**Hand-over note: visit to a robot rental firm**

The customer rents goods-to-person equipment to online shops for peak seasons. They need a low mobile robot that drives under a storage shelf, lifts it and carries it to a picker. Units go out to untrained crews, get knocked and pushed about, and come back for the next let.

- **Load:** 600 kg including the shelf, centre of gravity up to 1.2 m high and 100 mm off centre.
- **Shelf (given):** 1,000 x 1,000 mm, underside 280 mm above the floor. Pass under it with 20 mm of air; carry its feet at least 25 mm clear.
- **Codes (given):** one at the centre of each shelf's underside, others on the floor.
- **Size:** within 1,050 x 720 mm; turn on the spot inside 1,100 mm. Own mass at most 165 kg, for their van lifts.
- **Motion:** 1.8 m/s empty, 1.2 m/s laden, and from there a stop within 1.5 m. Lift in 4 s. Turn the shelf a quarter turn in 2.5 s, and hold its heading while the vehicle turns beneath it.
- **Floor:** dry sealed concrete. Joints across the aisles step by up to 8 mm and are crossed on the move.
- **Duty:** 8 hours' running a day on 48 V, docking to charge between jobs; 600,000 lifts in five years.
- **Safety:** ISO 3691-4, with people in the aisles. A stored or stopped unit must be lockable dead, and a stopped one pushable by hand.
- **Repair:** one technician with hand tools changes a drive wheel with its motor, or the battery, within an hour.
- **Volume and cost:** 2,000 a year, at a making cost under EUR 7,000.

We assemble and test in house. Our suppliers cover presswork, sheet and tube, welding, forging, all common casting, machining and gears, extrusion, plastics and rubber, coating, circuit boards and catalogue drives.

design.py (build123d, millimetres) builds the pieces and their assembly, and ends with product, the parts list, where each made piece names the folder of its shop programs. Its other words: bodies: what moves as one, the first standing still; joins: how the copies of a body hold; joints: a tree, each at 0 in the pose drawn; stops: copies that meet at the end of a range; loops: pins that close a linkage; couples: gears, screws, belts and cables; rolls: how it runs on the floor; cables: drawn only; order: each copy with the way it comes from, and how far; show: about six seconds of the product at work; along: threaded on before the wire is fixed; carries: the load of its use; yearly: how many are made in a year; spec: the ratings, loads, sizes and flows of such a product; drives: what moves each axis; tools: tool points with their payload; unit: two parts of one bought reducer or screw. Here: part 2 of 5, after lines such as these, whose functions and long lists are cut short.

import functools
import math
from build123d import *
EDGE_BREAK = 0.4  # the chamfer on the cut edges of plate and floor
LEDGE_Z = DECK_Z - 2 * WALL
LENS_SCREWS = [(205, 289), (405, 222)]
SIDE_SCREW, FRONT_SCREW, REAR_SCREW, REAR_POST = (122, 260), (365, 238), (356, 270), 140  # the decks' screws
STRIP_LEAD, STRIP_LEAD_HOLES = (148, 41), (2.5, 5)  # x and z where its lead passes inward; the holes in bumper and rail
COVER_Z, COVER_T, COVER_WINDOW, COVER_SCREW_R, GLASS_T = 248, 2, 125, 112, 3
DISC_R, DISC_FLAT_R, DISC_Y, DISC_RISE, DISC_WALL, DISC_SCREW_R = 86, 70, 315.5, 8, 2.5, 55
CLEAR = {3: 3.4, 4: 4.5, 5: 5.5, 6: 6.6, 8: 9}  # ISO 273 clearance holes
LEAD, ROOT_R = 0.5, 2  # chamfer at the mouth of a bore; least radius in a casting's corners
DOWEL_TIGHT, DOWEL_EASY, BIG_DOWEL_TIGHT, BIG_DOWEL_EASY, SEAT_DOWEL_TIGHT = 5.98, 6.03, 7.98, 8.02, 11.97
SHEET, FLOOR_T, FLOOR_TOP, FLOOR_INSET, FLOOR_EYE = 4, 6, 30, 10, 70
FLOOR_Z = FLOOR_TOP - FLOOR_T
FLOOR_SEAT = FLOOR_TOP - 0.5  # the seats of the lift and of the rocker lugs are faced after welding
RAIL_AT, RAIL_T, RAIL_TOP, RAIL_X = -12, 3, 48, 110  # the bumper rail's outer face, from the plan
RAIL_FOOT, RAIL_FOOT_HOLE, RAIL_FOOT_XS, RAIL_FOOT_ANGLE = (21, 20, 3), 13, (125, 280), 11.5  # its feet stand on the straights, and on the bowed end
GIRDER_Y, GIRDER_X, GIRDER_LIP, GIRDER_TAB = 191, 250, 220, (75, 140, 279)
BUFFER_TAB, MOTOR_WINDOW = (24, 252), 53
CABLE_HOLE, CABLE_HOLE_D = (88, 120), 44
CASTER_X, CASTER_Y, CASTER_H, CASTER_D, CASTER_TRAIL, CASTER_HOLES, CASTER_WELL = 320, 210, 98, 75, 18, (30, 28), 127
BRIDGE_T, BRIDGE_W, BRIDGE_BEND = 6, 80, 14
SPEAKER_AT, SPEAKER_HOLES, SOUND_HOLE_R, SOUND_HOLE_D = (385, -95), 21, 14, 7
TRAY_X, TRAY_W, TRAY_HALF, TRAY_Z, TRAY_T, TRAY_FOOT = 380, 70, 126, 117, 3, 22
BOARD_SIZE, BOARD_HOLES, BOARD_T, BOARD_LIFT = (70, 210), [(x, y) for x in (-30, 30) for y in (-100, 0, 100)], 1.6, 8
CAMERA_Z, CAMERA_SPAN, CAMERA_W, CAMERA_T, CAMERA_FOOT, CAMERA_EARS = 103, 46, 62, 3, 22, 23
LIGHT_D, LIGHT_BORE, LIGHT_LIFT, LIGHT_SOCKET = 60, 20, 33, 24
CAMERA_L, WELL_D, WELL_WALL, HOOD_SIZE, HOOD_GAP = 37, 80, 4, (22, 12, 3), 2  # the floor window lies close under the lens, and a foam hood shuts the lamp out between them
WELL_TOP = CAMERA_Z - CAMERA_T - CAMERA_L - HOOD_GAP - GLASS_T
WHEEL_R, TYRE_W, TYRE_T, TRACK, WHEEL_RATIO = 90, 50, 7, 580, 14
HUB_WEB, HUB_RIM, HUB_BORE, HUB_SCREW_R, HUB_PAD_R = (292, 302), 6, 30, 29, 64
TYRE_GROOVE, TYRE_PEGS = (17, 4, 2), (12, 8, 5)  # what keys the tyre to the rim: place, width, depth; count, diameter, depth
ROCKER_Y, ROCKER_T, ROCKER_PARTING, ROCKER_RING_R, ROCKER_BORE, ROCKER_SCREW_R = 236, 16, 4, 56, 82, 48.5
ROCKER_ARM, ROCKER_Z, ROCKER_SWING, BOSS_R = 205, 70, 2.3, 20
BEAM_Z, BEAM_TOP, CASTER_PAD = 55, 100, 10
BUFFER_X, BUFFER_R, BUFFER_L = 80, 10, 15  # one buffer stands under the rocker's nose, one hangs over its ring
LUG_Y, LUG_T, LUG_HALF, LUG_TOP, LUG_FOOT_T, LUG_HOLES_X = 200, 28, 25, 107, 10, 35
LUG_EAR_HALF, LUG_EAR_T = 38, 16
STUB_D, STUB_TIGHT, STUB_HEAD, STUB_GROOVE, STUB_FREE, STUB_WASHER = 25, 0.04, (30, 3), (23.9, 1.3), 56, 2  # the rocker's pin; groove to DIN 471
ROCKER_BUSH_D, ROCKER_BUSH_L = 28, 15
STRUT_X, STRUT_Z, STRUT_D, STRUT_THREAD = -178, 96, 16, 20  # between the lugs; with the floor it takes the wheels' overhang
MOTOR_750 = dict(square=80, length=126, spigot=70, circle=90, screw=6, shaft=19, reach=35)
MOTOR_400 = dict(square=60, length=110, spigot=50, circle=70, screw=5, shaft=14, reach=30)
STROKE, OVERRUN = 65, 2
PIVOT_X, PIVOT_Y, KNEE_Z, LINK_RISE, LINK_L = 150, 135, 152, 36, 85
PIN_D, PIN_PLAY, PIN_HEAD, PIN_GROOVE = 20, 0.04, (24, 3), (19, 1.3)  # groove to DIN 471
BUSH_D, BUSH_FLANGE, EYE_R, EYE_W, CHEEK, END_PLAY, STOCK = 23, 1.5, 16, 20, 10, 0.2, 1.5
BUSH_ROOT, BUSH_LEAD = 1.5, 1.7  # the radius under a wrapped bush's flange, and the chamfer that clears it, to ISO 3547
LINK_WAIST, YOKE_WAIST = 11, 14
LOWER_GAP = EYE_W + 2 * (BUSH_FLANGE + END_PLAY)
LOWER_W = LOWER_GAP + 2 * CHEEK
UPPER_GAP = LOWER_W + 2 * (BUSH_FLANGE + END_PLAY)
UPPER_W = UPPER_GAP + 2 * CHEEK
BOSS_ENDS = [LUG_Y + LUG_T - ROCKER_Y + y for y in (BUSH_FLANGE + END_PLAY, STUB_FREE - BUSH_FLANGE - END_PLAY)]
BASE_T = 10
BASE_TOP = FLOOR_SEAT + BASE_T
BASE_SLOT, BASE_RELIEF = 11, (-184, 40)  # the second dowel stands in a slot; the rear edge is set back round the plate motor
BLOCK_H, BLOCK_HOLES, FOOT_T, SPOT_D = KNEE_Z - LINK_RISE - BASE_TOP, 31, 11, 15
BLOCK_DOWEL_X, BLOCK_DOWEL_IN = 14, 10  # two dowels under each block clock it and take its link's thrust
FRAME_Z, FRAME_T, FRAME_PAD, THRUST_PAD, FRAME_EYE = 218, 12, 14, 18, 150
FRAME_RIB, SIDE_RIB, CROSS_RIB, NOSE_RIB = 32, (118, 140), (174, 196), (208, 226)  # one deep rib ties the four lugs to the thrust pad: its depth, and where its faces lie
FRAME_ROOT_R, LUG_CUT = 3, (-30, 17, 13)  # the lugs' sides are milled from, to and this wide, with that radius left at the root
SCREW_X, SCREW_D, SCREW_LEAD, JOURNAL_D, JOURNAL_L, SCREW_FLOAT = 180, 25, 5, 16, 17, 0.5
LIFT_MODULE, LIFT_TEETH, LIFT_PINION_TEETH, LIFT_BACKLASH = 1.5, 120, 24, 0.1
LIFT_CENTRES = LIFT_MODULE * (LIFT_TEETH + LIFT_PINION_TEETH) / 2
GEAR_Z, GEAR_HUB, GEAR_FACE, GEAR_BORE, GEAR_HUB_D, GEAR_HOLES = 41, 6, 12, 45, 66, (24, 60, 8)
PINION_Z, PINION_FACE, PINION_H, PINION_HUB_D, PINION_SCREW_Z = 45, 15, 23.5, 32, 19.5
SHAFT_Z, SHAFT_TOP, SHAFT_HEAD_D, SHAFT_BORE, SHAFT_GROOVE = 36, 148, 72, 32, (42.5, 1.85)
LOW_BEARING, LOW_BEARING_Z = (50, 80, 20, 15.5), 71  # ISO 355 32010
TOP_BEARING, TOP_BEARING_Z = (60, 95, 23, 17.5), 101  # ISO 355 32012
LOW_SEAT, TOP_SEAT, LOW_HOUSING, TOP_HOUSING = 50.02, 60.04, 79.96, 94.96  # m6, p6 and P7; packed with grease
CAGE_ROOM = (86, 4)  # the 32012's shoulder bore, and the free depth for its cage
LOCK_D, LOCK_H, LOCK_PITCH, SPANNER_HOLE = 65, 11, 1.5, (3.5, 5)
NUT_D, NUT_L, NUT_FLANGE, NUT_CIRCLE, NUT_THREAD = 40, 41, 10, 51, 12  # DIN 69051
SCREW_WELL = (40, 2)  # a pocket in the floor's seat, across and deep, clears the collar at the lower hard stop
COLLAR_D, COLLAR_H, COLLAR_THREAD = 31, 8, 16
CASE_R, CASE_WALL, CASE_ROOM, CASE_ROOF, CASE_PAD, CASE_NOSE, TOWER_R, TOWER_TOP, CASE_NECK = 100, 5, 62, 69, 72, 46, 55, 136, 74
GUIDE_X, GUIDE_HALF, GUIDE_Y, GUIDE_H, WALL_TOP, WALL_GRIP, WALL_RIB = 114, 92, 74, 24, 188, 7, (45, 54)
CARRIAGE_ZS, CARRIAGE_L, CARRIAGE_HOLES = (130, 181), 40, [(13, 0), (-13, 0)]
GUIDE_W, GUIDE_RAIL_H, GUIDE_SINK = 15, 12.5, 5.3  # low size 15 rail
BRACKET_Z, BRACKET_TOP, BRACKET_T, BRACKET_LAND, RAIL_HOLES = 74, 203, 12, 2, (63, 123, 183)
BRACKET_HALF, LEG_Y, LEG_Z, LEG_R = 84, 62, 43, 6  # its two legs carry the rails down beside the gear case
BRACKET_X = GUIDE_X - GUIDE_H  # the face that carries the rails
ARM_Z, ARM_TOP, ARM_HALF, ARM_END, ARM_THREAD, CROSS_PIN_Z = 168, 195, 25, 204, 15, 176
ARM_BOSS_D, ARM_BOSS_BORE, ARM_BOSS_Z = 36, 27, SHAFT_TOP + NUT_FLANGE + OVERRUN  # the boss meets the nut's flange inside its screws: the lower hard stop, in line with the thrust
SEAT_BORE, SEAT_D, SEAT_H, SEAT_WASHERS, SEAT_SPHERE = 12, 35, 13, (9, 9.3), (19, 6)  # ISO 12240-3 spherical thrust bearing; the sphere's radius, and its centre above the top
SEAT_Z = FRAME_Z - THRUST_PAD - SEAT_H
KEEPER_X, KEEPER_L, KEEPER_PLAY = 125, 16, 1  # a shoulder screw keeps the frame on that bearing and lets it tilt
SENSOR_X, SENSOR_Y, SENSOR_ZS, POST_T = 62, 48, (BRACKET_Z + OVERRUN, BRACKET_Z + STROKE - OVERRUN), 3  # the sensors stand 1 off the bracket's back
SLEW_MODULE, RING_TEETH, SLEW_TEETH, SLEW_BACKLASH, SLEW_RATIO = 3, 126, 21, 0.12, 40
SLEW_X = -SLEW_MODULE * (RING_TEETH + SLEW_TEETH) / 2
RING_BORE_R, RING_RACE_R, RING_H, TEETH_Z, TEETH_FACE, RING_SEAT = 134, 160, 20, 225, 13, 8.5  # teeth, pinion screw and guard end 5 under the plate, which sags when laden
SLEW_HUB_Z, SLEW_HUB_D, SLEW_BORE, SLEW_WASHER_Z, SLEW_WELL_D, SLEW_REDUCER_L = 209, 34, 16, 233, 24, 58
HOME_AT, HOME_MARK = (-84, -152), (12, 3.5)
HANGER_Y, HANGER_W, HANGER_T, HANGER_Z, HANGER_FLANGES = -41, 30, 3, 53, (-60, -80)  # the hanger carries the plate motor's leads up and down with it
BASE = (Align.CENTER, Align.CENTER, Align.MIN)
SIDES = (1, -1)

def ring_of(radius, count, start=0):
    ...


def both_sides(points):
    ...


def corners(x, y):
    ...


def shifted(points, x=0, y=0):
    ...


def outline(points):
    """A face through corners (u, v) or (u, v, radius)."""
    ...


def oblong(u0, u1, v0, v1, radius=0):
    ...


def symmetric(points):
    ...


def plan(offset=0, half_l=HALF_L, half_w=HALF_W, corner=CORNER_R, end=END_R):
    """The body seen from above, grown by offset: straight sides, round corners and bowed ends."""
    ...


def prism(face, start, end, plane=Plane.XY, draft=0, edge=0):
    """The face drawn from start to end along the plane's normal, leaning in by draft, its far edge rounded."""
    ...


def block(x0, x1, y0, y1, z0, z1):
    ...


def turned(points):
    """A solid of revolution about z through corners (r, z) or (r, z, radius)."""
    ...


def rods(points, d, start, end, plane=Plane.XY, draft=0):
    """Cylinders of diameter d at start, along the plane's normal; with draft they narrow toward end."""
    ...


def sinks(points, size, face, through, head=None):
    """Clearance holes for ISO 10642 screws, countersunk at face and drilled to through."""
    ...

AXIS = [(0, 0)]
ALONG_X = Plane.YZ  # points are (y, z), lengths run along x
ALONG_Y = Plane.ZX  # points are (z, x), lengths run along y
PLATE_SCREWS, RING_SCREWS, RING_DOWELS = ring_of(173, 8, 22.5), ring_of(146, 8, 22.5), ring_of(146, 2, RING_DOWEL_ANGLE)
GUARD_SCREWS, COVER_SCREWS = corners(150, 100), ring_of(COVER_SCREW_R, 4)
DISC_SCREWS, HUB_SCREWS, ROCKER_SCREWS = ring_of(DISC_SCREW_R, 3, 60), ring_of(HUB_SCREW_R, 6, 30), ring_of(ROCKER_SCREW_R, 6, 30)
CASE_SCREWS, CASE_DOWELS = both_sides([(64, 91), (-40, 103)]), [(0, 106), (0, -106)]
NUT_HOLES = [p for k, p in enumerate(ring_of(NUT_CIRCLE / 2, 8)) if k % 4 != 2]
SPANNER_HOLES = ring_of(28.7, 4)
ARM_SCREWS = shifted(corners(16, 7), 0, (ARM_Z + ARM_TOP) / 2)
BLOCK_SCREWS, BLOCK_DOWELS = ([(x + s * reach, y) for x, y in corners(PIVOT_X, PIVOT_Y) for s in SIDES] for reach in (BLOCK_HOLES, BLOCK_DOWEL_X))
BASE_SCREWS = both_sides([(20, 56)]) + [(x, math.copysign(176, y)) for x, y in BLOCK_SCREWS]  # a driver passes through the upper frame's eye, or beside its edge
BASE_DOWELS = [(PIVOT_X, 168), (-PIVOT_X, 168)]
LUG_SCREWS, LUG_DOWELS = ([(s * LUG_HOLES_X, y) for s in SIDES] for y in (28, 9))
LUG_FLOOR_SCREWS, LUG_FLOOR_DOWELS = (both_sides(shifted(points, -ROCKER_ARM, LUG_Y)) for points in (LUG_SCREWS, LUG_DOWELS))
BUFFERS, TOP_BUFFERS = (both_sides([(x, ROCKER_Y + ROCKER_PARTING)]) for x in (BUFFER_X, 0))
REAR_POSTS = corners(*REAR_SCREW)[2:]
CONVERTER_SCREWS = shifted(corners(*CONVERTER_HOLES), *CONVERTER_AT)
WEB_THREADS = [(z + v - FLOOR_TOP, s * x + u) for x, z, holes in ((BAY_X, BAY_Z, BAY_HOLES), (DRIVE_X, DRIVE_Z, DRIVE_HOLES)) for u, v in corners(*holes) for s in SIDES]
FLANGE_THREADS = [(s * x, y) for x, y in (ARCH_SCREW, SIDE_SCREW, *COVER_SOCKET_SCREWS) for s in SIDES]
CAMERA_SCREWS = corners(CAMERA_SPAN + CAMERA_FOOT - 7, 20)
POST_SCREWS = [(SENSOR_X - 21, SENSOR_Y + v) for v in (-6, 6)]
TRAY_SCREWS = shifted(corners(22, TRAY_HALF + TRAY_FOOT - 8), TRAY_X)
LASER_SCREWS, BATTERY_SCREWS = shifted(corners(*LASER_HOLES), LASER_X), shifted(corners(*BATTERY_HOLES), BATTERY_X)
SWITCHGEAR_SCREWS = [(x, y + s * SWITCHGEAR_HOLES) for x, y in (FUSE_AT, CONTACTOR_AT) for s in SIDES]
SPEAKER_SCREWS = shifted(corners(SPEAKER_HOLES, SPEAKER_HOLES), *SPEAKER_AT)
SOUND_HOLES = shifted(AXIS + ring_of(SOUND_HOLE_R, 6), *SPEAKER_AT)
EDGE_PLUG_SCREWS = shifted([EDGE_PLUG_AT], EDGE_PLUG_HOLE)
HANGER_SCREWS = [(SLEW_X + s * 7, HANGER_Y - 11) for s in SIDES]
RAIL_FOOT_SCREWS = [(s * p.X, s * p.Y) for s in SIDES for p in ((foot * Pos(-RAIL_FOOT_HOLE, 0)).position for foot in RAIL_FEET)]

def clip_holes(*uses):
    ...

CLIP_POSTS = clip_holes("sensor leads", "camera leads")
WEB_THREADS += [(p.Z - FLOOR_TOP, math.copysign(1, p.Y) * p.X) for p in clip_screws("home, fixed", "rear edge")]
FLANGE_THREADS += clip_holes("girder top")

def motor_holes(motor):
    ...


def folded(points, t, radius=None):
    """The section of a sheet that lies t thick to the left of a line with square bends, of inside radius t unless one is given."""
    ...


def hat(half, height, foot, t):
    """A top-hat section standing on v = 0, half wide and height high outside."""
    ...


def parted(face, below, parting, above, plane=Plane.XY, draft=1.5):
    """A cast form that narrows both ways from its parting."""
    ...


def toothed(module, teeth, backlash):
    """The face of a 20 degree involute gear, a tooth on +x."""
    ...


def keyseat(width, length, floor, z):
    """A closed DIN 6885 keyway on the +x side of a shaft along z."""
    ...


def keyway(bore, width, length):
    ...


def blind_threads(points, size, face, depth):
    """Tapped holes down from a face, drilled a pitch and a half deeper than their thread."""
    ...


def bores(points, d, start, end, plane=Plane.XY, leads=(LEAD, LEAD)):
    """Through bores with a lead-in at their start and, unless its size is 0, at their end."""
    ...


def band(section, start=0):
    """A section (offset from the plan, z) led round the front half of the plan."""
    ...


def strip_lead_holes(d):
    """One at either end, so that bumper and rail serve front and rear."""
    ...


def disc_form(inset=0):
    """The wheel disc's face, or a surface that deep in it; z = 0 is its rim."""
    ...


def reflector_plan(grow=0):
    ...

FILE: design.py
def disc_wells(offset=0):  # three sunk seats for the disc's screws
    wells = rods(DISC_SCREWS, 10 + 2 * offset, DISC_RISE - offset / 2, HUB_WEB[1] - DISC_Y + DISC_WALL - offset, draft=1.5)
    return [well.fillet(DISC_WALL / 4, well.faces().sort_by(Axis.Z)[0].edges()) for well in wells]


def make_wheel_disc():
    with BuildPart() as part:
        add(disc_form())
        add(disc_form(DISC_WALL), mode=Mode.SUBTRACT)
        add(disc_wells(DISC_WALL))
        fillet(part.edges(Select.NEW), DISC_WALL / 2)
        add(disc_wells(), mode=Mode.SUBTRACT)
        add(rods(DISC_SCREWS, CLEAR[4], -20, 0), mode=Mode.SUBTRACT)
        add(prism(reflector_plan(), 0, 10), mode=Mode.SUBTRACT)
    return part.part


def reflector_form():
    with BuildPart() as part:
        add(prism(reflector_plan(-0.1), 0, 12, draft=1))
        add(Pos(0, 0, 0.6) * disc_form(), mode=Mode.INTERSECT)
        with BuildPart():
            add(prism(reflector_plan(2), -2, 12, draft=1))
            add(disc_form(DISC_WALL), mode=Mode.INTERSECT)
    return part.part


def reflector_back():
    """All behind the reflector."""
    return Pos(0, 0, -1.2) * disc_form(DISC_WALL)


def make_wheel_reflector():
    """An amber lens that shows the wheel turning; its brim is welded behind the disc."""
    with BuildPart() as part:
        add(reflector_form())
        add(reflector_back(), mode=Mode.SUBTRACT)
    return part.part


# ---------------------------------------------------------------- chassis

FLOOR_THREADS = {5: BATTERY_SCREWS + REAR_POSTS + RAIL_FOOT_SCREWS, 4: TRAY_SCREWS + LASER_SCREWS + CONVERTER_SCREWS + EDGE_PLUG_SCREWS + both_sides(LENS_SCREWS), 3: SPEAKER_SCREWS}
SEAT_THREADS = {8: BASE_SCREWS + LUG_FLOOR_SCREWS, 4: SWITCHGEAR_SCREWS + CLIP_POSTS}  # these and the dowel holes are made after welding, when the seats have been faced
# The seats: the cutter's diameter, and where its middle goes (x from, x to, y from, y to).
SEATS = [(80, -212, 200, -147, 147), (80, 200, 250, -100, 100), (80, 250, 300, -56, 56), *[(50, -ROCKER_ARM - 44, -ROCKER_ARM + 44, s * (LUG_Y + 24), s * (LUG_Y + 25)) for s in SIDES]]


def floor_plan():
    """The outline with the wheels' notches, the camera's eye, the castors' wells and the speaker's holes."""
    with BuildSketch(mode=Mode.PRIVATE) as sketch:
        add(plan(-FLOOR_INSET))
        for s in SIDES:
            add(symmetric([(46, s * 220, 24), (46, s * 256, 10), (98, s * 256, 8), (98, s * 330)]), mode=Mode.SUBTRACT)
        for points, d in ((AXIS, FLOOR_EYE), (corners(CASTER_X, CASTER_Y), CASTER_WELL), (SOUND_HOLES, SOUND_HOLE_D)):
            with Locations(*points):
                Circle(d / 2, mode=Mode.SUBTRACT)
    return sketch.face()


def make_floor():
    with BuildPart() as part:
        extrude(floor_plan(), FLOOR_T, dir=(0, 0, 1))
        chamfer(part.edges().filter_by(Axis.Z, reverse=True), EDGE_BREAK)
        open_holes = [*FLOOR_THREADS.items(), (4, SEAT_THREADS[4]), (BIG_DOWEL_TIGHT, BASE_DOWELS + LUG_FLOOR_DOWELS)]
        add([hole for d, points in open_holes for hole in bores(points, d, 0, FLOOR_T, leads=(EDGE_BREAK, 0))], mode=Mode.SUBTRACT)
        add(rods(SEAT_THREADS[8], 8, 0, FLOOR_T), mode=Mode.SUBTRACT)  # their screws fill these, and use all of the thread
        add(sinks(BUFFERS, 6, 0, FLOOR_T), mode=Mode.SUBTRACT)
        for cutter, x0, x1, *ys in SEATS:
            r = cutter / 2
            add(prism(oblong(x0 - r, x1 + r, min(ys) - r, max(ys) + r, r), FLOOR_SEAT - FLOOR_Z, FLOOR_T), mode=Mode.SUBTRACT)
        add(rods([(SCREW_X, 0)], SCREW_WELL[0], FLOOR_SEAT - FLOOR_Z - SCREW_WELL[1], FLOOR_T), mode=Mode.SUBTRACT)
    return part.part


def make_girder():
    """Built on the left side, z = 0 on the floor plate; both ends are alike, so that it serves either side."""
    top, (x0, x1, reach) = LEDGE_Z - FLOOR_TOP, GIRDER_TAB
    axle, (half, tip) = WHEEL_R - FLOOR_TOP, BUFFER_TAB
    with BuildPart() as part:
        add(prism(folded([(reach, top), (GIRDER_Y, top), (GIRDER_Y, 0)], SHEET), -GIRDER_X, GIRDER_X, ALONG_X))
        add(prism(symmetric([(half, tip, 6), (half, GIRDER_LIP, 6), (x0, GIRDER_LIP, 6), (x0, reach, 6), (x1, reach, 6), (x1, GIRDER_LIP, 6),
                             (GIRDER_X + 5, GIRDER_LIP), (GIRDER_X + 5, reach + 9)]), top - 9, top + 1), mode=Mode.SUBTRACT)
        web, flange = (GIRDER_Y - 1, GIRDER_Y + 9, ALONG_Y), (top - 9, top)
        add(prism(oblong(-20, axle + MOTOR_WINDOW, -MOTOR_WINDOW, MOTOR_WINDOW, 12), *web), mode=Mode.SUBTRACT)  # the wheel motor swings in this
        add(rods(WEB_THREADS, 4, *web) + rods(FLANGE_THREADS, 4, *flange) + rods(TOP_BUFFERS[:1], CLEAR[6], *flange), mode=Mode.SUBTRACT)
        for s in SIDES:
            for (x, z), d in ((CABLE_HOLE, CABLE_HOLE_D), ((STRUT_X, STRUT_Z), STRUT_D + 2)):
                add(rods([(z - FLOOR_TOP, s * x)], d, *web), mode=Mode.SUBTRACT)
    return part.part


def make_caster_bridge():
    half, top = CASTER_X - GIRDER_X - BRIDGE_T, CASTER_H - FLOOR_TOP
    with BuildPart() as part:
        add(prism(folded([(-half, 0), (-half, top), (half, top), (half, 0)], BRIDGE_T, BRIDGE_BEND), -BRIDGE_W / 2, BRIDGE_W / 2, Plane.XZ))
        add(rods(corners(*CASTER_HOLES), CLEAR[8], top, top + 9), mode=Mode.SUBTRACT)
        add(rods(both_sides(shifted([FRONT_SCREW], -CASTER_X, -CASTER_Y)), 5, top - 1, top + 9), mode=Mode.SUBTRACT)
    return part.part


def make_bumper_rail():
    """It is screwed down by its feet, and lifts off with the bumper to let a wheel unit slide out."""
    with BuildPart() as part:
        add(band([(RAIL_AT, FLOOR_TOP), (RAIL_AT, RAIL_TOP), (RAIL_AT - RAIL_T, RAIL_TOP), (RAIL_AT - RAIL_T, FLOOR_TOP)], RAIL_X))
        add(strip_lead_holes(STRIP_LEAD_HOLES[1]), mode=Mode.SUBTRACT)
    return part.part


def make_rail_foot():
    """x = 0 is the edge that is welded to the rail."""
    deep, wide, t = RAIL_FOOT
    with BuildPart() as part:
        with BuildSketch():
            add(outline([(0, -wide / 2), (0, wide / 2), (-deep, wide / 2, 5), (-deep, -wide / 2, 5)]))
            with Locations((-RAIL_FOOT_HOLE, 0)):
                Circle(3, mode=Mode.SUBTRACT)
        extrude(amount=t)
    return part.part


LUG_BORE, LUG_STRUT_HOLES = [(ROCKER_Z - FLOOR_SEAT, 0)], both_sides([(STRUT_Z - FLOOR_SEAT, STRUT_X + ROCKER_ARM)])
LUG_PARTING, LUG_FACE_Z = 18, 17


def lug_casting():
    foot, reach = LUG_FOOT_T + STOCK + 0.5, LUG_HOLES_X + 11
    crown, top = ROCKER_Z - FLOOR_SEAT + LUG_HALF, LUG_TOP - FLOOR_SEAT
    ears = symmetric([(LUG_EAR_HALF, top, 10), (LUG_EAR_HALF, top - 20, 10), (LUG_HALF - 3, top - 36)])
    with BuildPart() as part:
        add(parted(symmetric([(LUG_HALF, crown, LUG_HALF - 1), (LUG_HALF, foot - 0.6, ROOT_R), (LUG_HALF + 6, foot - 0.6), (LUG_HALF + 6, 0)]), STOCK, -LUG_PARTING, -LUG_T - STOCK, Plane.XZ))
        add(parted(oblong(-reach, reach, -2, foot, 2), STOCK, -LUG_PARTING, -38, Plane.XZ))
        add(prism(ears, -LUG_PARTING, STOCK, Plane.XZ, 1.5))
    return part.part


def make_rocker_lug():
    """Holds the rocker's pin; y = 0 is its inner face. It has a hole for the strut either side, so that it serves left and right."""
    with BuildPart() as part:
        add(lug_casting())
        add([block(-60, 60, -9, 50, -9, 0), block(-60, 60, -9, 0, -9, 90), block(-60, 60, LUG_T, 50, LUG_FACE_Z, 90)], mode=Mode.SUBTRACT)
        add(rods(LUG_BORE, STUB_HEAD[0] + 1, 0, STUB_HEAD[1], ALONG_Y) + rods(LUG_STRUT_HOLES, CLEAR[8], 0, LUG_T, ALONG_Y), mode=Mode.SUBTRACT)
        add(bores(LUG_BORE, STUB_D, STUB_HEAD[1], LUG_T, ALONG_Y, (LEAD, 0)) + bores(LUG_DOWELS, BIG_DOWEL_EASY, 0, 20, leads=(LEAD, 0)), mode=Mode.SUBTRACT)
        add(rods(LUG_SCREWS, CLEAR[8], 0, 20), mode=Mode.SUBTRACT)
        add(rods(LUG_SCREWS, SPOT_D, LUG_FOOT_T, 20) + rods(LUG_STRUT_HOLES, SPOT_D, LUG_EAR_T, LUG_T, ALONG_Y), mode=Mode.SUBTRACT)
    return part.part


STUB_GRIP = LUG_T - STUB_HEAD[1] + STUB_FREE + STUB_WASHER
STUB_SEAT = LUG_T - STUB_HEAD[1] - 1  # the length that is pressed into the lug


def stub_profile():
    *head, (r, _), shank, tip = pin_profile(STUB_GRIP, STUB_D, STUB_HEAD)
    tight = (STUB_D + STUB_TIGHT) / 2
    return [*head, (tight, 0), (tight, -STUB_SEAT), (r, -STUB_SEAT), shank, tip]


def make_rocker_pin():
    return grooved_pin(stub_profile(), STUB_GRIP, STUB_GROOVE)


def make_cross_strut():
    with BuildPart() as part:
        Cylinder(STRUT_D / 2, LUG_Y, align=BASE)
        add(blind_threads(AXIS, 8, LUG_Y, STRUT_THREAD), mode=Mode.SUBTRACT)
        mirror(about=Plane.XY)
    return part.part


def make_board_tray():
    top = TRAY_Z - FLOOR_TOP
    with BuildPart() as part:
        add(prism(hat(TRAY_HALF, top, TRAY_FOOT, TRAY_T), -TRAY_W / 2, TRAY_W / 2, ALONG_X))
        add(rods(shifted(TRAY_SCREWS, -TRAY_X), CLEAR[4], 0, 5) + rods(BOARD_HOLES, 3, top - 5, top), mode=Mode.SUBTRACT)
    return part.part


def make_camera_bridge():
    top = CAMERA_Z - BASE_TOP
    with BuildPart() as part:
        add(prism(hat(CAMERA_SPAN, top, CAMERA_FOOT, CAMERA_T), -CAMERA_W / 2, CAMERA_W / 2, Plane.XZ))
        add(rods(CAMERA_SCREWS, CLEAR[4], 0, 5) + rods(ring_of(CAMERA_EARS, 4), 3, top - 5, top), mode=Mode.SUBTRACT)
    return part.part


def make_sensor_post():
    heights = [z - BASE_TOP for z in SENSOR_ZS]
    with BuildPart() as part:
        add(prism(folded([(-29, 0), (0, 0), (0, heights[1] + 10)], POST_T), -13, 13, Plane.XZ))
        fillet(part.edges().filter_by(Axis.X).group_by(Axis.Z)[-1], 6)
        add(rods(shifted(POST_SCREWS, -SENSOR_X, -SENSOR_Y), CLEAR[4], 0, 5) + rods([(0, z) for z in heights], 8, -5, 0, ALONG_X), mode=Mode.SUBTRACT)
    return part.part


def make_camera_well():
    """A black tube round the floor's eye; with the window on it, it keeps the dust out."""
    with BuildPart() as part:
        Cylinder(WELL_D / 2, WELL_TOP - FLOOR_SEAT, align=BASE)
        Hole(WELL_D / 2 - WELL_WALL)
    return part.part


def make_floor_window():
    with BuildPart() as part:
        Cylinder(WELL_D / 2, GLASS_T, align=BASE)
    return part.part


def make_control_board():
    with BuildPart() as part:
        with BuildSketch():
            Rectangle(*BOARD_SIZE)
            with Locations(*BOARD_HOLES):
                Circle(1.6, mode=Mode.SUBTRACT)
        extrude(amount=BOARD_T)
    return part.part


def make_ring_light():
    with BuildPart() as part:
        with BuildSketch():
            Circle(LIGHT_D / 2)
            Circle(LIGHT_BORE / 2, mode=Mode.SUBTRACT)
            with PolarLocations(CAMERA_EARS, 2):
                Circle(1.6, mode=Mode.SUBTRACT)
        extrude(amount=BOARD_T)
    return part.part


# ---------------------------------------------------------------- wheel units: z runs outward along the axle

ROCKER_PIVOT = [(-ROCKER_ARM, ROCKER_Z - WHEEL_R)]
PAD_FACE, PAD_ROOT = CASTER_H - WHEEL_R, 42 - CASTER_X  # the castor's seat, and where it meets the beam
PAD_HOLES = shifted(corners(*CASTER_HOLES[::-1]), CASTER_Y - ROCKER_Y, -CASTER_X)


def from_axle(points):
    """A face through corners whose heights are those above the floor."""
    return Pos(0, -WHEEL_R) * outline(points)


def rocker_casting():
    mid, low, high = ROCKER_PARTING, -STOCK, ROCKER_T + STOCK
    ring, bore, (inner, outer) = ROCKER_RING_R, ROCKER_BORE / 2 - 2, BOSS_ENDS
    nose, root, tail = BUFFER_X + BUFFER_R, PAD_ROOT, -CASTER_X - 42
    chin = FLOOR_TOP + BUFFER_L + (nose - 1 + ROCKER_ARM) * math.tan(math.radians(ROCKER_SWING))
    crown = LEDGE_Z - SHEET - BUFFER_L - (BUFFER_R + 1 + ROCKER_ARM) * math.tan(math.radians(ROCKER_SWING))
    sole, back = CASTER_H - 3, CASTER_H + CASTER_PAD + 3
    beam = [(nose + 4, chin, 3), (nose + 4, chin + 16, 6), (0, 124), (-85, BEAM_TOP, 60), (root + 38, BEAM_TOP, 20), (root + 18, 122, 5), (root + 1, 122, 4), (root + 1, 84, 8), (root + 24, BEAM_Z, 8), (0, BEAM_Z), (0, chin)]
    pad = [(tail, sole, 3), (root + 18, sole, 3), (root + 18, 119, 4), (root + 2, 119, 4), (root + 2, back, 3), (tail, back, 3)]
    with BuildPart() as part:
        add(parted(from_axle(beam), 0.5, mid, ROCKER_T - 0.5))
        add(parted(from_axle([(-24, crown - 10), (24, crown - 10), (16, crown, 4), (-16, crown, 4)]), 0.5, mid, ROCKER_T - 0.5))
        add(turned([(0, low), (ring - 0.2, low), (ring, mid), (ring - 0.4, high), (0, high)]))
        add(Pos(*ROCKER_PIVOT[0]) * turned([(0, inner - STOCK), (BOSS_R + 0.7, inner - STOCK), (BOSS_R + 1, mid), (BOSS_R, outer + STOCK), (0, outer + STOCK)]))
        add(parted(from_axle(pad), CASTER_Y - ROCKER_Y - 39, mid, ROCKER_T - 0.5))
        add(turned([(0, low), (bore + 0.2, low), (bore, mid), (bore + 0.5, high), (0, high)]), mode=Mode.SUBTRACT)
    return part.part


def make_right_rocker():
    """The bogie's beam: the wheel's reducer in front of the pivot, a castor behind it; y is up."""
    inner, outer = BOSS_ENDS
    with BuildPart() as part:
        add(rocker_casting())
        for points, r, (low, high) in ((AXIS, ROCKER_RING_R, (0, ROCKER_T)), (ROCKER_PIVOT, BOSS_R, BOSS_ENDS)):
            add(rods(points, 2 * r + 4, low - 5, low) + rods(points, 2 * r + 4, high, high + 5), mode=Mode.SUBTRACT)
        add(block(-400, PAD_ROOT, PAD_FACE - 9, PAD_FACE, -90, 30), mode=Mode.SUBTRACT)
        add(bores(AXIS, ROCKER_BORE, 0, ROCKER_T) + bores(ROCKER_PIVOT, ROCKER_BUSH_D, inner, outer, leads=(BUSH_LEAD, BUSH_LEAD)), mode=Mode.SUBTRACT)
        add(rods(ROCKER_SCREWS, CLEAR[6], -5, 30) + rods(PAD_HOLES, CLEAR[8], 0, 30, ALONG_Y), mode=Mode.SUBTRACT)
        add(rods(PAD_HOLES, SPOT_D, PAD_FACE + CASTER_PAD, 30, ALONG_Y), mode=Mode.SUBTRACT)
    return part.part


def make_left_rocker():
    with BuildPart() as part:
        add(make_right_rocker())
        mirror(about=Plane.XZ, mode=Mode.REPLACE)
    return part.part


HUB_FACES = [y - TRACK / 2 for y in HUB_WEB]  # from the middle of the tread
PEG_MOUTHS = [Plane((x, y, sum(HUB_FACES) / 2), z_dir=(-x, -y, 0)) for x, y in ring_of(WHEEL_R - TYRE_T, TYRE_PEGS[0], 15)]


def rim_form():
    """All inside the tyre: two grooves round the rim hold it sideways, and a ring of drilled pockets takes the torque."""
    r, (place, wide, deep), (_, d, sunk) = WHEEL_R - TYRE_T, TYRE_GROOVE, TYRE_PEGS
    with BuildPart() as form:
        Cylinder(r, TYRE_W)
        for z in (place, -place):
            add(turned([(r - deep, z - wide / 2), (r + 1, z - wide / 2), (r + 1, z + wide / 2), (r - deep, z + wide / 2)]), mode=Mode.SUBTRACT)
        add([mouth.location * turned([(0, -1), (d / 2, -1), (d / 2, sunk), (0, sunk + 0.3 * d)]) for mouth in PEG_MOUTHS], mode=Mode.SUBTRACT)
    return form.part


def hub_casting():
    (low, high), half, r = HUB_FACES, TYRE_W / 2, WHEEL_R - TYRE_T
    mid, rim = (low + high) / 2, r - HUB_RIM
    with BuildPart() as part:
        add(turned([(0, low - STOCK), (40, low - STOCK), (42, low + 1, ROOT_R), (rim - 1, low + 1, 4), (rim, -half - STOCK), (r + STOCK, -half - STOCK), (r + STOCK + 0.8, mid), (r + STOCK + 0.3, half + STOCK),
                    (rim, half + STOCK), (rim - 0.6, high - 1, 4), (HUB_PAD_R + 2, high - 1, ROOT_R), (HUB_PAD_R, high + STOCK), (0, high + STOCK)]))
    return part.part


def make_wheel_hub():
    low, high = HUB_FACES
    with BuildPart() as part:
        add(hub_casting())
        add(rim_form(), mode=Mode.INTERSECT)
        add(rods(AXIS, 90, low - 5, low) + rods(AXIS, 2 * HUB_PAD_R + 8, high, high + 5), mode=Mode.SUBTRACT)
        add(bores(AXIS, HUB_BORE, low, high) + rods(HUB_SCREWS, CLEAR[8], low, high) + rods(DISC_SCREWS, 4, low, high), mode=Mode.SUBTRACT)
    return part.part


def make_tyre():
    half, r = TYRE_W / 2, WHEEL_R
    with BuildPart() as part:
        add(turned([(0, -half), (r - 0.5, -half, 3), (r, 0), (r - 0.5, half, 3), (0, half)]))
        add(rim_form(), mode=Mode.SUBTRACT)
    return part.part

# ---------------------------------------------------------------- lift linkage

def dowel_slot(grow=0):
    """It points at the round dowel hole, so that their pitch is free."""
    with BuildSketch(mode=Mode.PRIVATE) as sketch, Locations(BASE_DOWELS[1]):
        SlotOverall(BASE_SLOT + 2 * grow, BIG_DOWEL_EASY + 2 * grow)
    return sketch.face()


def make_lift_base():
    relief, wide = BASE_RELIEF
    half = [(relief, wide - 10, 8), (-194, wide, 8), (-194, 186, 8), (-104, 186, 8), (-92, 70, 12), (84, 70, 12), (104, 186, 8), (202, 186, 8), (236, 132, 12), (272, 112, 12), (334, 48, 12)]
    with BuildPart() as part:
        with BuildSketch():
            add(outline([(x, -y, r) for x, y, r in half] + half[::-1]))
            cuts = [(AXIS, FLOOR_EYE + 14), ([(SCREW_X, 0)], 150), ([(SCREW_X + LIFT_CENTRES, 0)], 30), (BLOCK_SCREWS + shifted(CASE_SCREWS, SCREW_X), 8), (BASE_SCREWS, CLEAR[8]),
                    (shifted(CASE_DOWELS, SCREW_X), DOWEL_TIGHT), (BLOCK_DOWELS, BIG_DOWEL_TIGHT), (CAMERA_SCREWS + POST_SCREWS + clip_holes("crossing", "plate motor"), 4)]
            for points, d in cuts:
                with Locations(*points):
                    Circle(d / 2, mode=Mode.SUBTRACT)
            add(oblong(-166, -122, -100, 100, 12), mode=Mode.SUBTRACT)
        extrude(amount=BASE_T)
        add(bores(BASE_DOWELS[:1], BIG_DOWEL_EASY, 0, BASE_T, leads=(LEAD, 0)), mode=Mode.SUBTRACT)
        add(prism(dowel_slot(), 0, BASE_T), mode=Mode.SUBTRACT)
        chamfer(part.edges(Select.LAST).group_by(Axis.Z)[0], LEAD)
    return part.part


def block_casting():
    side = symmetric([(12, BLOCK_H), (19, FOOT_T + STOCK, 4), (41, FOOT_T + STOCK, 2), (41, -2)])
    with BuildPart() as part:
        add(parted(side, -9, 0, 9, Plane.XZ))
        add(parted(oblong(-42, 42, -2.5, FOOT_T + 2, 2), -15, 0, 15, Plane.XZ))
        for s in SIDES:
            add(rods([(BLOCK_H, 0)], 2 * EYE_R, 0, s * (EYE_W / 2 + STOCK), ALONG_Y, 1.5))
    return part.part


def make_pivot_block():
    holes = [(s * BLOCK_HOLES, 0) for s in SIDES]
    with BuildPart() as part:
        add(block_casting())
        add([block(-50, 50, -20, 20, -5, 0), *[block(-20, 20, s * EYE_W / 2, s * 20, 40, 100) for s in SIDES]], mode=Mode.SUBTRACT)
        add(rods(holes, CLEAR[8], 0, 20) + bores([(BLOCK_H, 0)], PIN_D, -EYE_W / 2, EYE_W / 2, ALONG_Y), mode=Mode.SUBTRACT)
        add(rods(holes, SPOT_D, FOOT_T, 30), mode=Mode.SUBTRACT)
        r, deep = BIG_DOWEL_EASY / 2, BLOCK_DOWEL_IN + 1.5
        hole = turned([(0, 0), (r + LEAD, 0), (r, LEAD), (r, deep), (3.9, deep), (3.9, deep + 1.2), (0, deep + 2.6)])
        add([Pos(s * BLOCK_DOWEL_X, 0) * hole for s in SIDES], mode=Mode.SUBTRACT)
    return part.part


def dogbone(x0, x1, waist):
    """Two eyes and the bar between them, seen from the side."""
    with BuildSketch(mode=Mode.PRIVATE) as sketch:
        add(oblong(x0, x1, -waist, waist))
        with Locations((x0, 0), (x1, 0)):
            Circle(EYE_R)
        fillet([v for v in sketch.vertices() if abs(abs(v.Y) - waist) < 0.01], 10)
    return sketch.face()


def padded_bar(x0, x1, y0, y1, waist):
    """A cast bar whose eyes stand proud of it, with stock beyond the faces y0 and y1."""
    pad, sunk = EYE_R + 1, 0.6
    edge = lambda y, s: [(x0 - 20, y + s * STOCK), (x0 + pad - 2, y + s * STOCK), (x0 + pad, y - s * sunk), (x1 - pad, y - s * sunk), (x1 - pad + 2, y + s * STOCK), (x1 + 20, y + s * STOCK)]
    with BuildPart(mode=Mode.PRIVATE) as bar:
        add(parted(outline(edge(y0, -1) + edge(y1, 1)[::-1]), -EYE_R - 1, 0, EYE_R + 1))
        add(prism(dogbone(x0, x1, waist), -200, 200, Plane.XZ), mode=Mode.INTERSECT)
    return bar.part


def link_casting(gap, waist=LINK_WAIST):
    """Two cheeks and a web; x runs from the knee to the other eye."""
    with BuildPart() as part:
        add([padded_bar(0, LINK_L, y, y + CHEEK, waist) for y in (gap / 2, -gap / 2 - CHEEK)])
        add(prism(oblong(38, 60, -5, 5, 4.5), -gap / 2 - 3, gap / 2 + 3, Plane.XZ))
        fillet(part.edges(Select.NEW), ROOT_R)
    return part.part


def cheek_stock(gap):
    return [block(x - 19, x + 19, y0, y1, -20, 20) for x in (0, LINK_L) for y0, y1 in ((-gap / 2, gap / 2), *[(s * (gap / 2 + CHEEK), s * (gap / 2 + CHEEK + 5)) for s in SIDES])]


LINK_EYES = [(0, 0), (0, LINK_L)]


def bush_seats(gap, side):
    return bores(LINK_EYES, BUSH_D, side * gap / 2, side * (gap / 2 + CHEEK), ALONG_Y, (BUSH_LEAD, LEAD))


def link(gap):
    with BuildPart() as part:
        add(link_casting(gap))
        add(cheek_stock(gap), mode=Mode.SUBTRACT)
        add(bush_seats(gap, 1) + bush_seats(gap, -1), mode=Mode.SUBTRACT)
    return part.part


def make_lower_link():
    return link(LOWER_GAP)


def make_upper_link():
    return link(UPPER_GAP)


YOKE_ENDS = [Rot(turn, 0, 0) * Pos(0, PIVOT_Y, 0) for turn in (0, 180)]


def yoke_casting(gap):
    """A left and a right link on one torsion bar, which is cranked round the plate's gearmotor; it keeps the lift from rolling."""
    cheek = PIVOT_Y - gap / 2 - CHEEK
    rear = [(33, cheek + 3), (38, cheek - 3, 4), (38, 80, 20), (53, 42, 20)]
    front = [(87, 42, 20), (63, cheek - 16, 20), (63, cheek - 2, 4), (66, cheek + 3)]
    with BuildPart() as part:
        add(parted(outline(rear + mirrored(rear) + mirrored(front) + front), -YOKE_WAIST, 0, YOKE_WAIST))
        add([end * link_casting(gap, YOKE_WAIST) for end in YOKE_ENDS])
    return part.part


def yoke(gap):
    with BuildPart() as part:
        add(yoke_casting(gap))
        reliefs = rods(LINK_EYES, BUSH_D + 2 * BUSH_LEAD, 0, -gap / 2 - BUSH_LEAD, ALONG_Y)
        for cuts in (cheek_stock(gap), bush_seats(gap, 1), rods(LINK_EYES, BUSH_D, 0, -gap / 2 - CHEEK, ALONG_Y), reliefs):
            add([end * cut for end in YOKE_ENDS for cut in cuts], mode=Mode.SUBTRACT)
    return part.part


def make_lower_yoke():
    return yoke(LOWER_GAP)


def make_upper_yoke():
    return yoke(UPPER_GAP)


def pin_bore(x, y, z, width):
    """The pin enters from outside."""
    half = math.copysign(width / 2, y)
    return bores([(z, x)], PIN_D, y + half, y - half, ALONG_Y, (LEAD, 0))


def middle_frame_casting():
    with BuildPart() as part:
        add([padded_bar(-PIVOT_X, PIVOT_X, s * PIVOT_Y - EYE_W / 2, s * PIVOT_Y + EYE_W / 2, 9) for s in SIDES])
        for x in (-80, 114):
            add(prism(oblong(x - 7, x + 7, -6, 6, 5.5), -PIVOT_Y, PIVOT_Y, Plane.XZ))
            fillet(part.edges(Select.NEW), ROOT_R)
    return part.part


def make_middle_frame():
    with BuildPart() as part:
        add(middle_frame_casting())
        for x, y in corners(PIVOT_X, PIVOT_Y):
            add([block(x - 19, x + 19, y + s * EYE_W / 2, y + s * 20, -20, 20) for s in SIDES], mode=Mode.SUBTRACT)
            add(pin_bore(x, y, 0, EYE_W), mode=Mode.SUBTRACT)
    return part.part


LUG_DROP = FRAME_Z - KNEE_Z - LINK_RISE
KEEPER_SINK = FRAME_Z - ARM_TOP - KEEPER_L + KEEPER_PLAY
CLAMP_HOLES, CLAMP_SINK = corners(100, 152), 27  # sunk screws hold the casting here while it is milled
FRAME_PADS = [(136, NOSE_RIB[0] + 4, 44, THRUST_PAD), (SLEW_X - 33, SLEW_X + 33, 33, FRAME_PAD)]  # x from, x to, half width, thickness
RIB_SCREWS, RIB_THREAD = [(x, y) for x, y in RING_SCREWS if abs(y) > SIDE_RIB[0]], 15  # the ring's screws over the rib have blind holes
FRAME_THREADS = GUARD_SCREWS + COVER_SCREWS + HANGER_SCREWS + clip_holes("home, moving")


def mirrored(half):
    return [(x, -y, *radius) for x, y, *radius in half[::-1]]


def upper_frame_casting():
    """z = 0 is the seat of the slewing ring."""
    (y0, y1), (x0, x1), (n0, n1), arm = SIDE_RIB, CROSS_RIB, NOSE_RIB, ARM_HALF + 4
    half = [(-260, 54, 14), (-176, 72, 12), (-176, 170, 12), (x1 + 5, 170, 20), (x1 + 5, 88, 20), (n1 + 5, 50, 20)]
    outer, inner = [(-PIVOT_X, y1), (x1, y1, 20), (x1, 86, 25), (n1, 48, 15)], [(n0, arm, 5), (x0, arm, 6), (x0, y0, 5), (-PIVOT_X, y0)]
    plate = prism(outline(half + mirrored(half)), 2, -FRAME_T, draft=2)
    with BuildPart() as part:
        add(plate)
        add([prism(oblong(a, b, -w, w, 6), 1 - FRAME_T, -t - STOCK, draft=10) for a, b, w, t in FRAME_PADS])
        fillet(part.edges(Select.NEW), FRAME_ROOT_R)
        with BuildPart() as rib:
            add(plate)
            add(prism(outline(outer + mirrored(outer) + mirrored(inner) + inner), 1 - FRAME_T, -FRAME_RIB, draft=2))
            fillet(rib.edges(Select.NEW), FRAME_ROOT_R)
        for x, y in corners(PIVOT_X, PIVOT_Y):
            with BuildPart() as lug:
                reach = LOWER_W / 2 + STOCK + 0.8
                add(prism(oblong(x - 30, x + 30, y - reach, y + reach), 1 - FRAME_T, -50, draft=1.5))
                add(prism(outline([(x - 19, 0), (x - EYE_R, -LUG_DROP - EYE_R, 15), (x + EYE_R, -LUG_DROP - EYE_R, 15), (x + 19, 0)]), -200, 200, Plane.XZ), mode=Mode.INTERSECT)
                add(block(x - 23, x + 23, y - 29, y + 29, -FRAME_T, -2))
                fillet(lug.edges(Select.NEW), FRAME_ROOT_R)
        add(rods(AXIS, FRAME_EYE, -FRAME_T, 2, draft=2) + rods([(SLEW_X, 0)], MOTOR_400["spigot"] - 3, -FRAME_PAD - STOCK, 2, draft=2), mode=Mode.SUBTRACT)
    return part.part


def make_upper_frame():
    with BuildPart() as part:
        add(upper_frame_casting())
        (x0, x1, w, t), (start, end, wide) = FRAME_PADS[1], LUG_CUT
        add([block(-300, 300, -200, 200, 0, 5), block(x0 - 1, x1 + 1, -w - 1, w + 1, -t, -t - 5), *rods([(SCREW_X, 0)], SEAT_D + 1, -THRUST_PAD, -FRAME_RIB)], mode=Mode.SUBTRACT)
        for x, y in corners(PIVOT_X, PIVOT_Y):
            add([prism(oblong(x + start - 6, x + end + 6, y + s * LOWER_W / 2, y + s * (LOWER_W / 2 + wide), 6), -50, -FRAME_T - 0.5, edge=FRAME_ROOT_R) for s in SIDES], mode=Mode.SUBTRACT)
            add(pin_bore(x, y, -LUG_DROP, LOWER_W), mode=Mode.SUBTRACT)
        add(blind_threads(RIB_SCREWS, 8, 0, RIB_THREAD), mode=Mode.SUBTRACT)
        cuts = [([p for p in RING_SCREWS if p not in RIB_SCREWS] + [HOME_AT], 8), (RING_DOWELS, DOWEL_TIGHT), (FRAME_THREADS, 4), ([(SLEW_X, 0)], MOTOR_400["spigot"]), (shifted(motor_holes(MOTOR_400), SLEW_X), CLEAR[5])]
        cuts += [([(SCREW_X, 0)], SEAT_DOWEL_TIGHT), ([(KEEPER_X, 0)], 8 + 2 * KEEPER_PLAY)]
        add([rod for points, d in cuts for rod in rods(points, d, 0, -THRUST_PAD - STOCK)], mode=Mode.SUBTRACT)
        add(rods([(KEEPER_X, 0)], SPOT_D, 0, -KEEPER_SINK), mode=Mode.SUBTRACT)
        add(sinks(CLAMP_HOLES, 6, 2, -FRAME_T, head=CLAMP_SINK), mode=Mode.SUBTRACT)
    return part.part


def make_lead_hanger():
    """It hangs under the upper frame beside the plate motor; heights are those above the floor."""
    top, (upper, lower) = FRAME_Z - FRAME_T, HANGER_FLANGES
    with BuildPart() as part:
        add(prism(folded([(lower, HANGER_Z), (HANGER_Y, HANGER_Z), (HANGER_Y, top), (upper, top)], HANGER_T), SLEW_X - HANGER_W / 2, SLEW_X + HANGER_W / 2, ALONG_X))
        add(rods(HANGER_SCREWS, CLEAR[4], top, top - HANGER_T) + rods(clip_holes("hanger"), 4, HANGER_Z, HANGER_Z + HANGER_T), mode=Mode.SUBTRACT)
        add(rods(HANGER_SCREWS, 8, HANGER_Z, HANGER_Z + HANGER_T), mode=Mode.SUBTRACT)  # for the driver
    return part.part


def pin_profile(grip, d=PIN_D, head_size=PIN_HEAD):
    """From the head's top to the tip, without the circlip's groove; z = 0 under the head."""
    r, (head, high), tip = (d - PIN_PLAY) / 2, head_size, -grip - 5
    return [(head / 2 - 0.5, high), (head / 2, high - 0.5), (head / 2, 0), (r, 0), (r, tip + 1), (r - 0.6, tip)]


def grooved_pin(profile, grip, groove=PIN_GROOVE):
    (floor, wide), z = groove, -grip - END_PLAY
    with BuildPart() as part:
        add(turned([(0, profile[0][1]), *profile, (0, profile[-1][1])]))
        add(turned([(floor / 2, z), (15, z), (15, z - wide), (floor / 2, z - wide)]), mode=Mode.SUBTRACT)
    return part.part


def make_short_pin():
    return grooved_pin(pin_profile(LOWER_W), LOWER_W)


def make_long_pin():
    return grooved_pin(pin_profile(UPPER_W), UPPER_W)


# ---------------------------------------------------------------- lift module: the screw is the z axis, but stands at SCREW_X for the bracket and the thrust arm

CASE_PARTING = BASE_TOP - 2
WALL_X = GUIDE_X - SCREW_X  # the guide wall's face
NOTCH_Z, NOTCH_HALF = ARM_Z - OVERRUN - 2, ARM_HALF + 3  # the thrust arm passes clear through the wall
WALL_SEAT_Z = CARRIAGE_ZS[0] - CARRIAGE_L / 2 - 2
CARRIAGE_SCREWS = [(s * GUIDE_Y + u, z + v) for z in CARRIAGE_ZS for s in SIDES for u, v in CARRIAGE_HOLES]


def case_plan(inset=0):
    with BuildSketch(mode=Mode.PRIVATE) as sketch:
        Circle(CASE_R - inset)
        add(oblong(0, LIFT_CENTRES + CASE_NOSE - inset, inset - CASE_NOSE, CASE_NOSE - inset, 12 - inset))
        fillet([v for v in sketch.vertices() if 60 < v.X < CASE_R and abs(v.Y) > 1], 8 + inset)
    return sketch.face()


def case_form():
    with BuildPart() as part:
        add(prism(case_plan(), CASE_PARTING, CASE_ROOF, draft=1.5, edge=3))
        add(prism(oblong(LIFT_CENTRES - 41, LIFT_CENTRES + 41, -41, 41, 6), CASE_ROOF - 1, CASE_PAD + STOCK, draft=3))
        add(rods(AXIS, 2 * TOWER_R, CASE_ROOF - 1, TOWER_TOP, draft=1.2))
        fillet(part.edges(Select.NEW), ROOT_R)
        add(prism(oblong(WALL_X - 4.1, WALL_X + 12, -GUIDE_HALF - 3, GUIDE_HALF + 3, 4), CASE_PARTING, WALL_TOP + STOCK, draft=1.05))
        with BuildPart():  # two buttresses lead the guide's loads into tower and roof
            add([prism(oblong(WALL_X + 2, 0, s * (WALL_RIB[0] - 1), s * (WALL_RIB[1] + 1)), CASE_ROOF - 1, WALL_TOP, draft=1.05) for s in SIDES])
            add(prism(outline([(WALL_X, CASE_ROOF - 1), (-12, CASE_ROOF - 1), (-22, TOWER_TOP - 6), (WALL_X + 14, WALL_TOP - 3, 4), (WALL_X, WALL_TOP - 3)]), -99, 99, Plane.XZ), mode=Mode.INTERSECT)
        add(prism(oblong(WALL_X + 5, -24, -WALL_RIB[0] - 3, WALL_RIB[0] + 3), CASE_ROOF - 1, TOWER_TOP - 3, draft=1.2))
        add(prism(oblong(WALL_X + 5, -34, -GUIDE_HALF + 2, GUIDE_HALF - 2), CASE_PARTING, CASE_ROOF - 3, draft=1.5))
        for points, r, top in ((CASE_SCREWS, 14, FOOT_T + STOCK), (CASE_DOWELS, 9.5, FOOT_T)):
            reach = math.hypot(*points[0]) + r
            lug = prism(outline([(CASE_R - 8, -r), (reach, -r, r - 1), (reach, r, r - 1), (CASE_R - 8, r)]), CASE_PARTING, BASE_TOP + top, draft=2)
            add([Rot(0, 0, math.degrees(math.atan2(y, x))) * lug for x, y in points])
    return part.part


def case_core():
    with BuildPart() as part:
        add(prism(case_plan(CASE_WALL), CASE_PARTING, CASE_ROOM, draft=1.5, edge=2))
        add(turned([(0, CASE_ROOM - 1), (38.5, CASE_ROOM - 1), (38, 87, ROOT_R), (35, 89), (35, 102.5), (45, 103.5, ROOT_R), (45.8, TOWER_TOP), (0, TOWER_TOP)]))
        add(rods([(LIFT_CENTRES, 0)], MOTOR_750["spigot"] - 3, CASE_ROOM - 1, CASE_PAD + STOCK, draft=1.5))
    return part.part


def make_lift_case():
    low, top, neck = LOW_HOUSING / 2, TOP_HOUSING / 2, CASE_NECK / 2
    shoulder = LOW_BEARING_Z + LOW_BEARING[2]
    with BuildPart() as part:
        add(case_form())
        add(case_core(), mode=Mode.SUBTRACT)
        add([block(-150, 200, -150, 150, 0, BASE_TOP), block(62, 160, -50, 50, CASE_PAD, 80), block(-80, -40, -99, 99, WALL_TOP, 200)], mode=Mode.SUBTRACT)
        add([block(-80, WALL_X, -99, 99, WALL_SEAT_Z, 200), block(-80, -40, -NOTCH_HALF, NOTCH_HALF, NOTCH_Z, 200)], mode=Mode.SUBTRACT)
        add(rods(AXIS, CAGE_ROOM[0], TOP_BEARING_Z - CAGE_ROOM[1], TOWER_TOP), mode=Mode.SUBTRACT)
        add(turned([(0, CASE_ROOM - 1), (low + 1.8, CASE_ROOM - 1), (low, CASE_ROOM + 0.8), (low, shoulder), (neck, shoulder), (neck, TOP_BEARING_Z), (top, TOP_BEARING_Z),
                    (top, TOWER_TOP - 0.8), (top + 0.8, TOWER_TOP), (0, TOWER_TOP)]), mode=Mode.SUBTRACT)
        add(rods([(LIFT_CENTRES, 0)], MOTOR_750["spigot"], CASE_ROOM - 1, 80) + rods(shifted(motor_holes(MOTOR_750), LIFT_CENTRES), 6, CASE_ROOM - 1, 80), mode=Mode.SUBTRACT)
        add(rods(CASE_SCREWS, CLEAR[8], 30, 60) + rods(CASE_DOWELS, DOWEL_EASY, 30, 60), mode=Mode.SUBTRACT)
        add(rods(CASE_SCREWS, SPOT_D, BASE_TOP + FOOT_T, 60), mode=Mode.SUBTRACT)
        add(rods(CARRIAGE_SCREWS, CLEAR[4], WALL_X, WALL_X + 12, ALONG_X), mode=Mode.SUBTRACT)
        add(rods(CARRIAGE_SCREWS, 8, WALL_X + WALL_GRIP, WALL_X + 12, ALONG_X), mode=Mode.SUBTRACT)
    return part.part


GEAR_TOP = GEAR_Z + GEAR_HUB + GEAR_FACE
SHAFT_HEAD_Z = TOP_BEARING_Z + TOP_BEARING[2]
SHAFT_RELIEF = (LOW_BEARING[0] - 2.4, LOW_BEARING_Z - 2, LOW_BEARING_Z + 1)  # behind the locking ring's thread
SHAFT_KEY = (6, 14, GEAR_BORE / 2 - 3.5, GEAR_Z + 8.5)  # width, length, floor, height
SHAFT_OUTSIDE = [(GEAR_BORE / 2 - 0.51, SHAFT_Z), (GEAR_BORE / 2 - 0.01, SHAFT_Z + 0.5), (GEAR_BORE / 2 - 0.01, GEAR_TOP), (LOW_BEARING[0] / 2 - 1, GEAR_TOP), (LOW_BEARING[0] / 2, GEAR_TOP + 1),
                 (LOW_BEARING[0] / 2, LOW_BEARING_Z), (LOW_SEAT / 2, LOW_BEARING_Z), (LOW_SEAT / 2, TOP_BEARING_Z - 6), (TOP_SEAT / 2, TOP_BEARING_Z), (TOP_SEAT / 2, SHAFT_HEAD_Z),
                 (SHAFT_HEAD_D / 2 - 0.5, SHAFT_HEAD_Z), (SHAFT_HEAD_D / 2, SHAFT_HEAD_Z + 1), (SHAFT_HEAD_D / 2, SHAFT_TOP - 1.5), (SHAFT_HEAD_D / 2 - 0.7, SHAFT_TOP)]
SHAFT_INSIDE = [(NUT_D / 2 + 0.5, SHAFT_TOP), (NUT_D / 2, SHAFT_TOP - 0.5), (NUT_D / 2, SHAFT_TOP - NUT_L - 2), (SHAFT_BORE / 2, SHAFT_TOP - NUT_L - 2), (SHAFT_BORE / 2, SHAFT_Z)]


def make_hollow_shaft():
    with BuildPart() as part:
        add(turned(SHAFT_OUTSIDE + SHAFT_INSIDE))
        for d, z0, z1 in ((SHAFT_GROOVE[0], GEAR_Z - SHAFT_GROOVE[1], GEAR_Z), SHAFT_RELIEF):
            add(turned([(d / 2, z0), (30, z0), (30, z1), (d / 2, z1)]), mode=Mode.SUBTRACT)
        add([keyseat(*SHAFT_KEY), *blind_threads(NUT_HOLES, 6, SHAFT_TOP, NUT_THREAD)], mode=Mode.SUBTRACT)
    return part.part


LOCK_OUTSIDE = [(LOCK_D / 2 - 0.5, 0), (LOCK_D / 2, 0.5), (LOCK_D / 2, LOCK_H - 1), (LOCK_D / 2 - 0.5, LOCK_H)]


def make_locking_ring():
    with BuildPart() as part:
        add(turned([(LOW_BEARING[0] / 2, 0), *LOCK_OUTSIDE, (LOW_BEARING[0] / 2, LOCK_H)]))
        add(rods(SPANNER_HOLES, SPANNER_HOLE[0], 0, SPANNER_HOLE[1]), mode=Mode.SUBTRACT)  # for a face spanner
    return part.part


COLLAR_OUTSIDE = [(COLLAR_D / 2 - LEAD, -COLLAR_H), (COLLAR_D / 2, LEAD - COLLAR_H), (COLLAR_D / 2, 0)]


def make_stop_collar():
    """Screwed under the ball screw, it meets the nut: the upper hard stop, in line with the thrust."""
    with BuildPart() as part:
        add(turned([(0, -COLLAR_H), *COLLAR_OUTSIDE, (0, 0)]))
        add(sinks(AXIS, 8, -COLLAR_H, 0), mode=Mode.SUBTRACT)
    return part.part


def make_lift_gear():
    size, circle, count = GEAR_HOLES
    high = GEAR_HUB + GEAR_FACE
    with BuildPart() as part:
        add(prism(toothed(LIFT_MODULE, LIFT_TEETH, LIFT_BACKLASH), GEAR_HUB, high))
        Cylinder(GEAR_HUB_D / 2, GEAR_HUB, align=BASE)
        add(bores(AXIS, GEAR_BORE, 0, high) + rods(ring_of(circle, count), size, 0, high), mode=Mode.SUBTRACT)
        add(keyway(GEAR_BORE, SHAFT_KEY[0], high), mode=Mode.SUBTRACT)
    return part.part


def make_lift_pinion():
    bore = MOTOR_750["shaft"]
    with BuildPart() as part:
        add(prism(toothed(LIFT_MODULE, LIFT_PINION_TEETH, LIFT_BACKLASH), 0, PINION_FACE))
        Cylinder(PINION_HUB_D / 2, PINION_H, align=BASE)
        add(bores(AXIS, bore, 0, PINION_H), mode=Mode.SUBTRACT)
        add([keyway(bore, MOTOR_KEY[0], PINION_H), *rods([(0, PINION_SCREW_Z)], 4, -20, -5, ALONG_X)], mode=Mode.SUBTRACT)
    return part.part


RAIL_SCREWS, LAND_HALF = [(s * GUIDE_Y, z) for s in SIDES for z in RAIL_HOLES], GUIDE_Y - GUIDE_W / 2


def make_lifting_bracket():
    """A milled plate; the rails lie against the sides of its raised land, and the thrust arm on the land's top edge."""
    back = BRACKET_X - BRACKET_T
    with BuildPart() as part:
        add(block(back, BRACKET_X, -BRACKET_HALF, BRACKET_HALF, LEG_Z, BRACKET_TOP))
        add(block(BRACKET_X, BRACKET_X + BRACKET_LAND, -LAND_HALF, LAND_HALF, LEG_Z, ARM_Z))
        add(prism(oblong(-LEG_Y, LEG_Y, 0, BRACKET_Z, LEG_R), back, BRACKET_X + BRACKET_LAND, ALONG_X), mode=Mode.SUBTRACT)
        add(rods(RAIL_SCREWS, 4, back, BRACKET_X, ALONG_X) + rods(ARM_SCREWS, CLEAR[6], back, BRACKET_X, ALONG_X), mode=Mode.SUBTRACT)
    return part.part


def make_thrust_arm():
    """The screw's shoulder bears under it and the spherical bearing on top of it, in one line; the screw's journal floats in its bore."""
    with BuildPart() as part:
        add(block(BRACKET_X, ARM_END, -ARM_HALF, ARM_HALF, ARM_Z, ARM_TOP))
        add(rods([(SCREW_X, 0)], ARM_BOSS_D, ARM_BOSS_Z, ARM_Z))
        add(rods([(SCREW_X, 0)], ARM_BOSS_BORE, ARM_BOSS_Z, ARM_Z), mode=Mode.SUBTRACT)
        add(bores([(SCREW_X, 0)], JOURNAL_D + 2 * SCREW_FLOAT, ARM_Z, ARM_TOP), mode=Mode.SUBTRACT)
        add(bores([(SCREW_X, 0)], SEAT_D, ARM_TOP, SEAT_Z, leads=(LEAD, 0)), mode=Mode.SUBTRACT)
        add(rods([(0, CROSS_PIN_Z)], 5, SCREW_X - 20, ARM_END, ALONG_X), mode=Mode.SUBTRACT)
        add(blind_threads([(KEEPER_X, 0)], 6, ARM_TOP, ARM_THREAD), mode=Mode.SUBTRACT)
        add([Pos(BRACKET_X, y, z) * Rot(0, -90, 0) * hole for y, z in ARM_SCREWS for hole in blind_threads(AXIS, 6, 0, ARM_THREAD)], mode=Mode.SUBTRACT)
    return part.part


def make_slew_pinion():
    foot = TEETH_Z - SLEW_HUB_Z
    top, seat, r = foot + TEETH_FACE, SLEW_WASHER_Z - SLEW_HUB_Z, SLEW_BORE / 2
    with BuildPart() as part:
        add(prism(toothed(SLEW_MODULE, SLEW_TEETH, SLEW_BACKLASH), foot, top))
        Cylinder(SLEW_HUB_D / 2, foot, align=BASE)
        add(turned([(0, 0), (r + 0.5, 0), (r, 0.5), (r, seat), (SLEW_WELL_D / 2, seat), (SLEW_WELL_D / 2, top), (0, top)]), mode=Mode.SUBTRACT)
        add(keyway(SLEW_BORE, SLEW_KEY[0], top), mode=Mode.SUBTRACT)
    return part.part
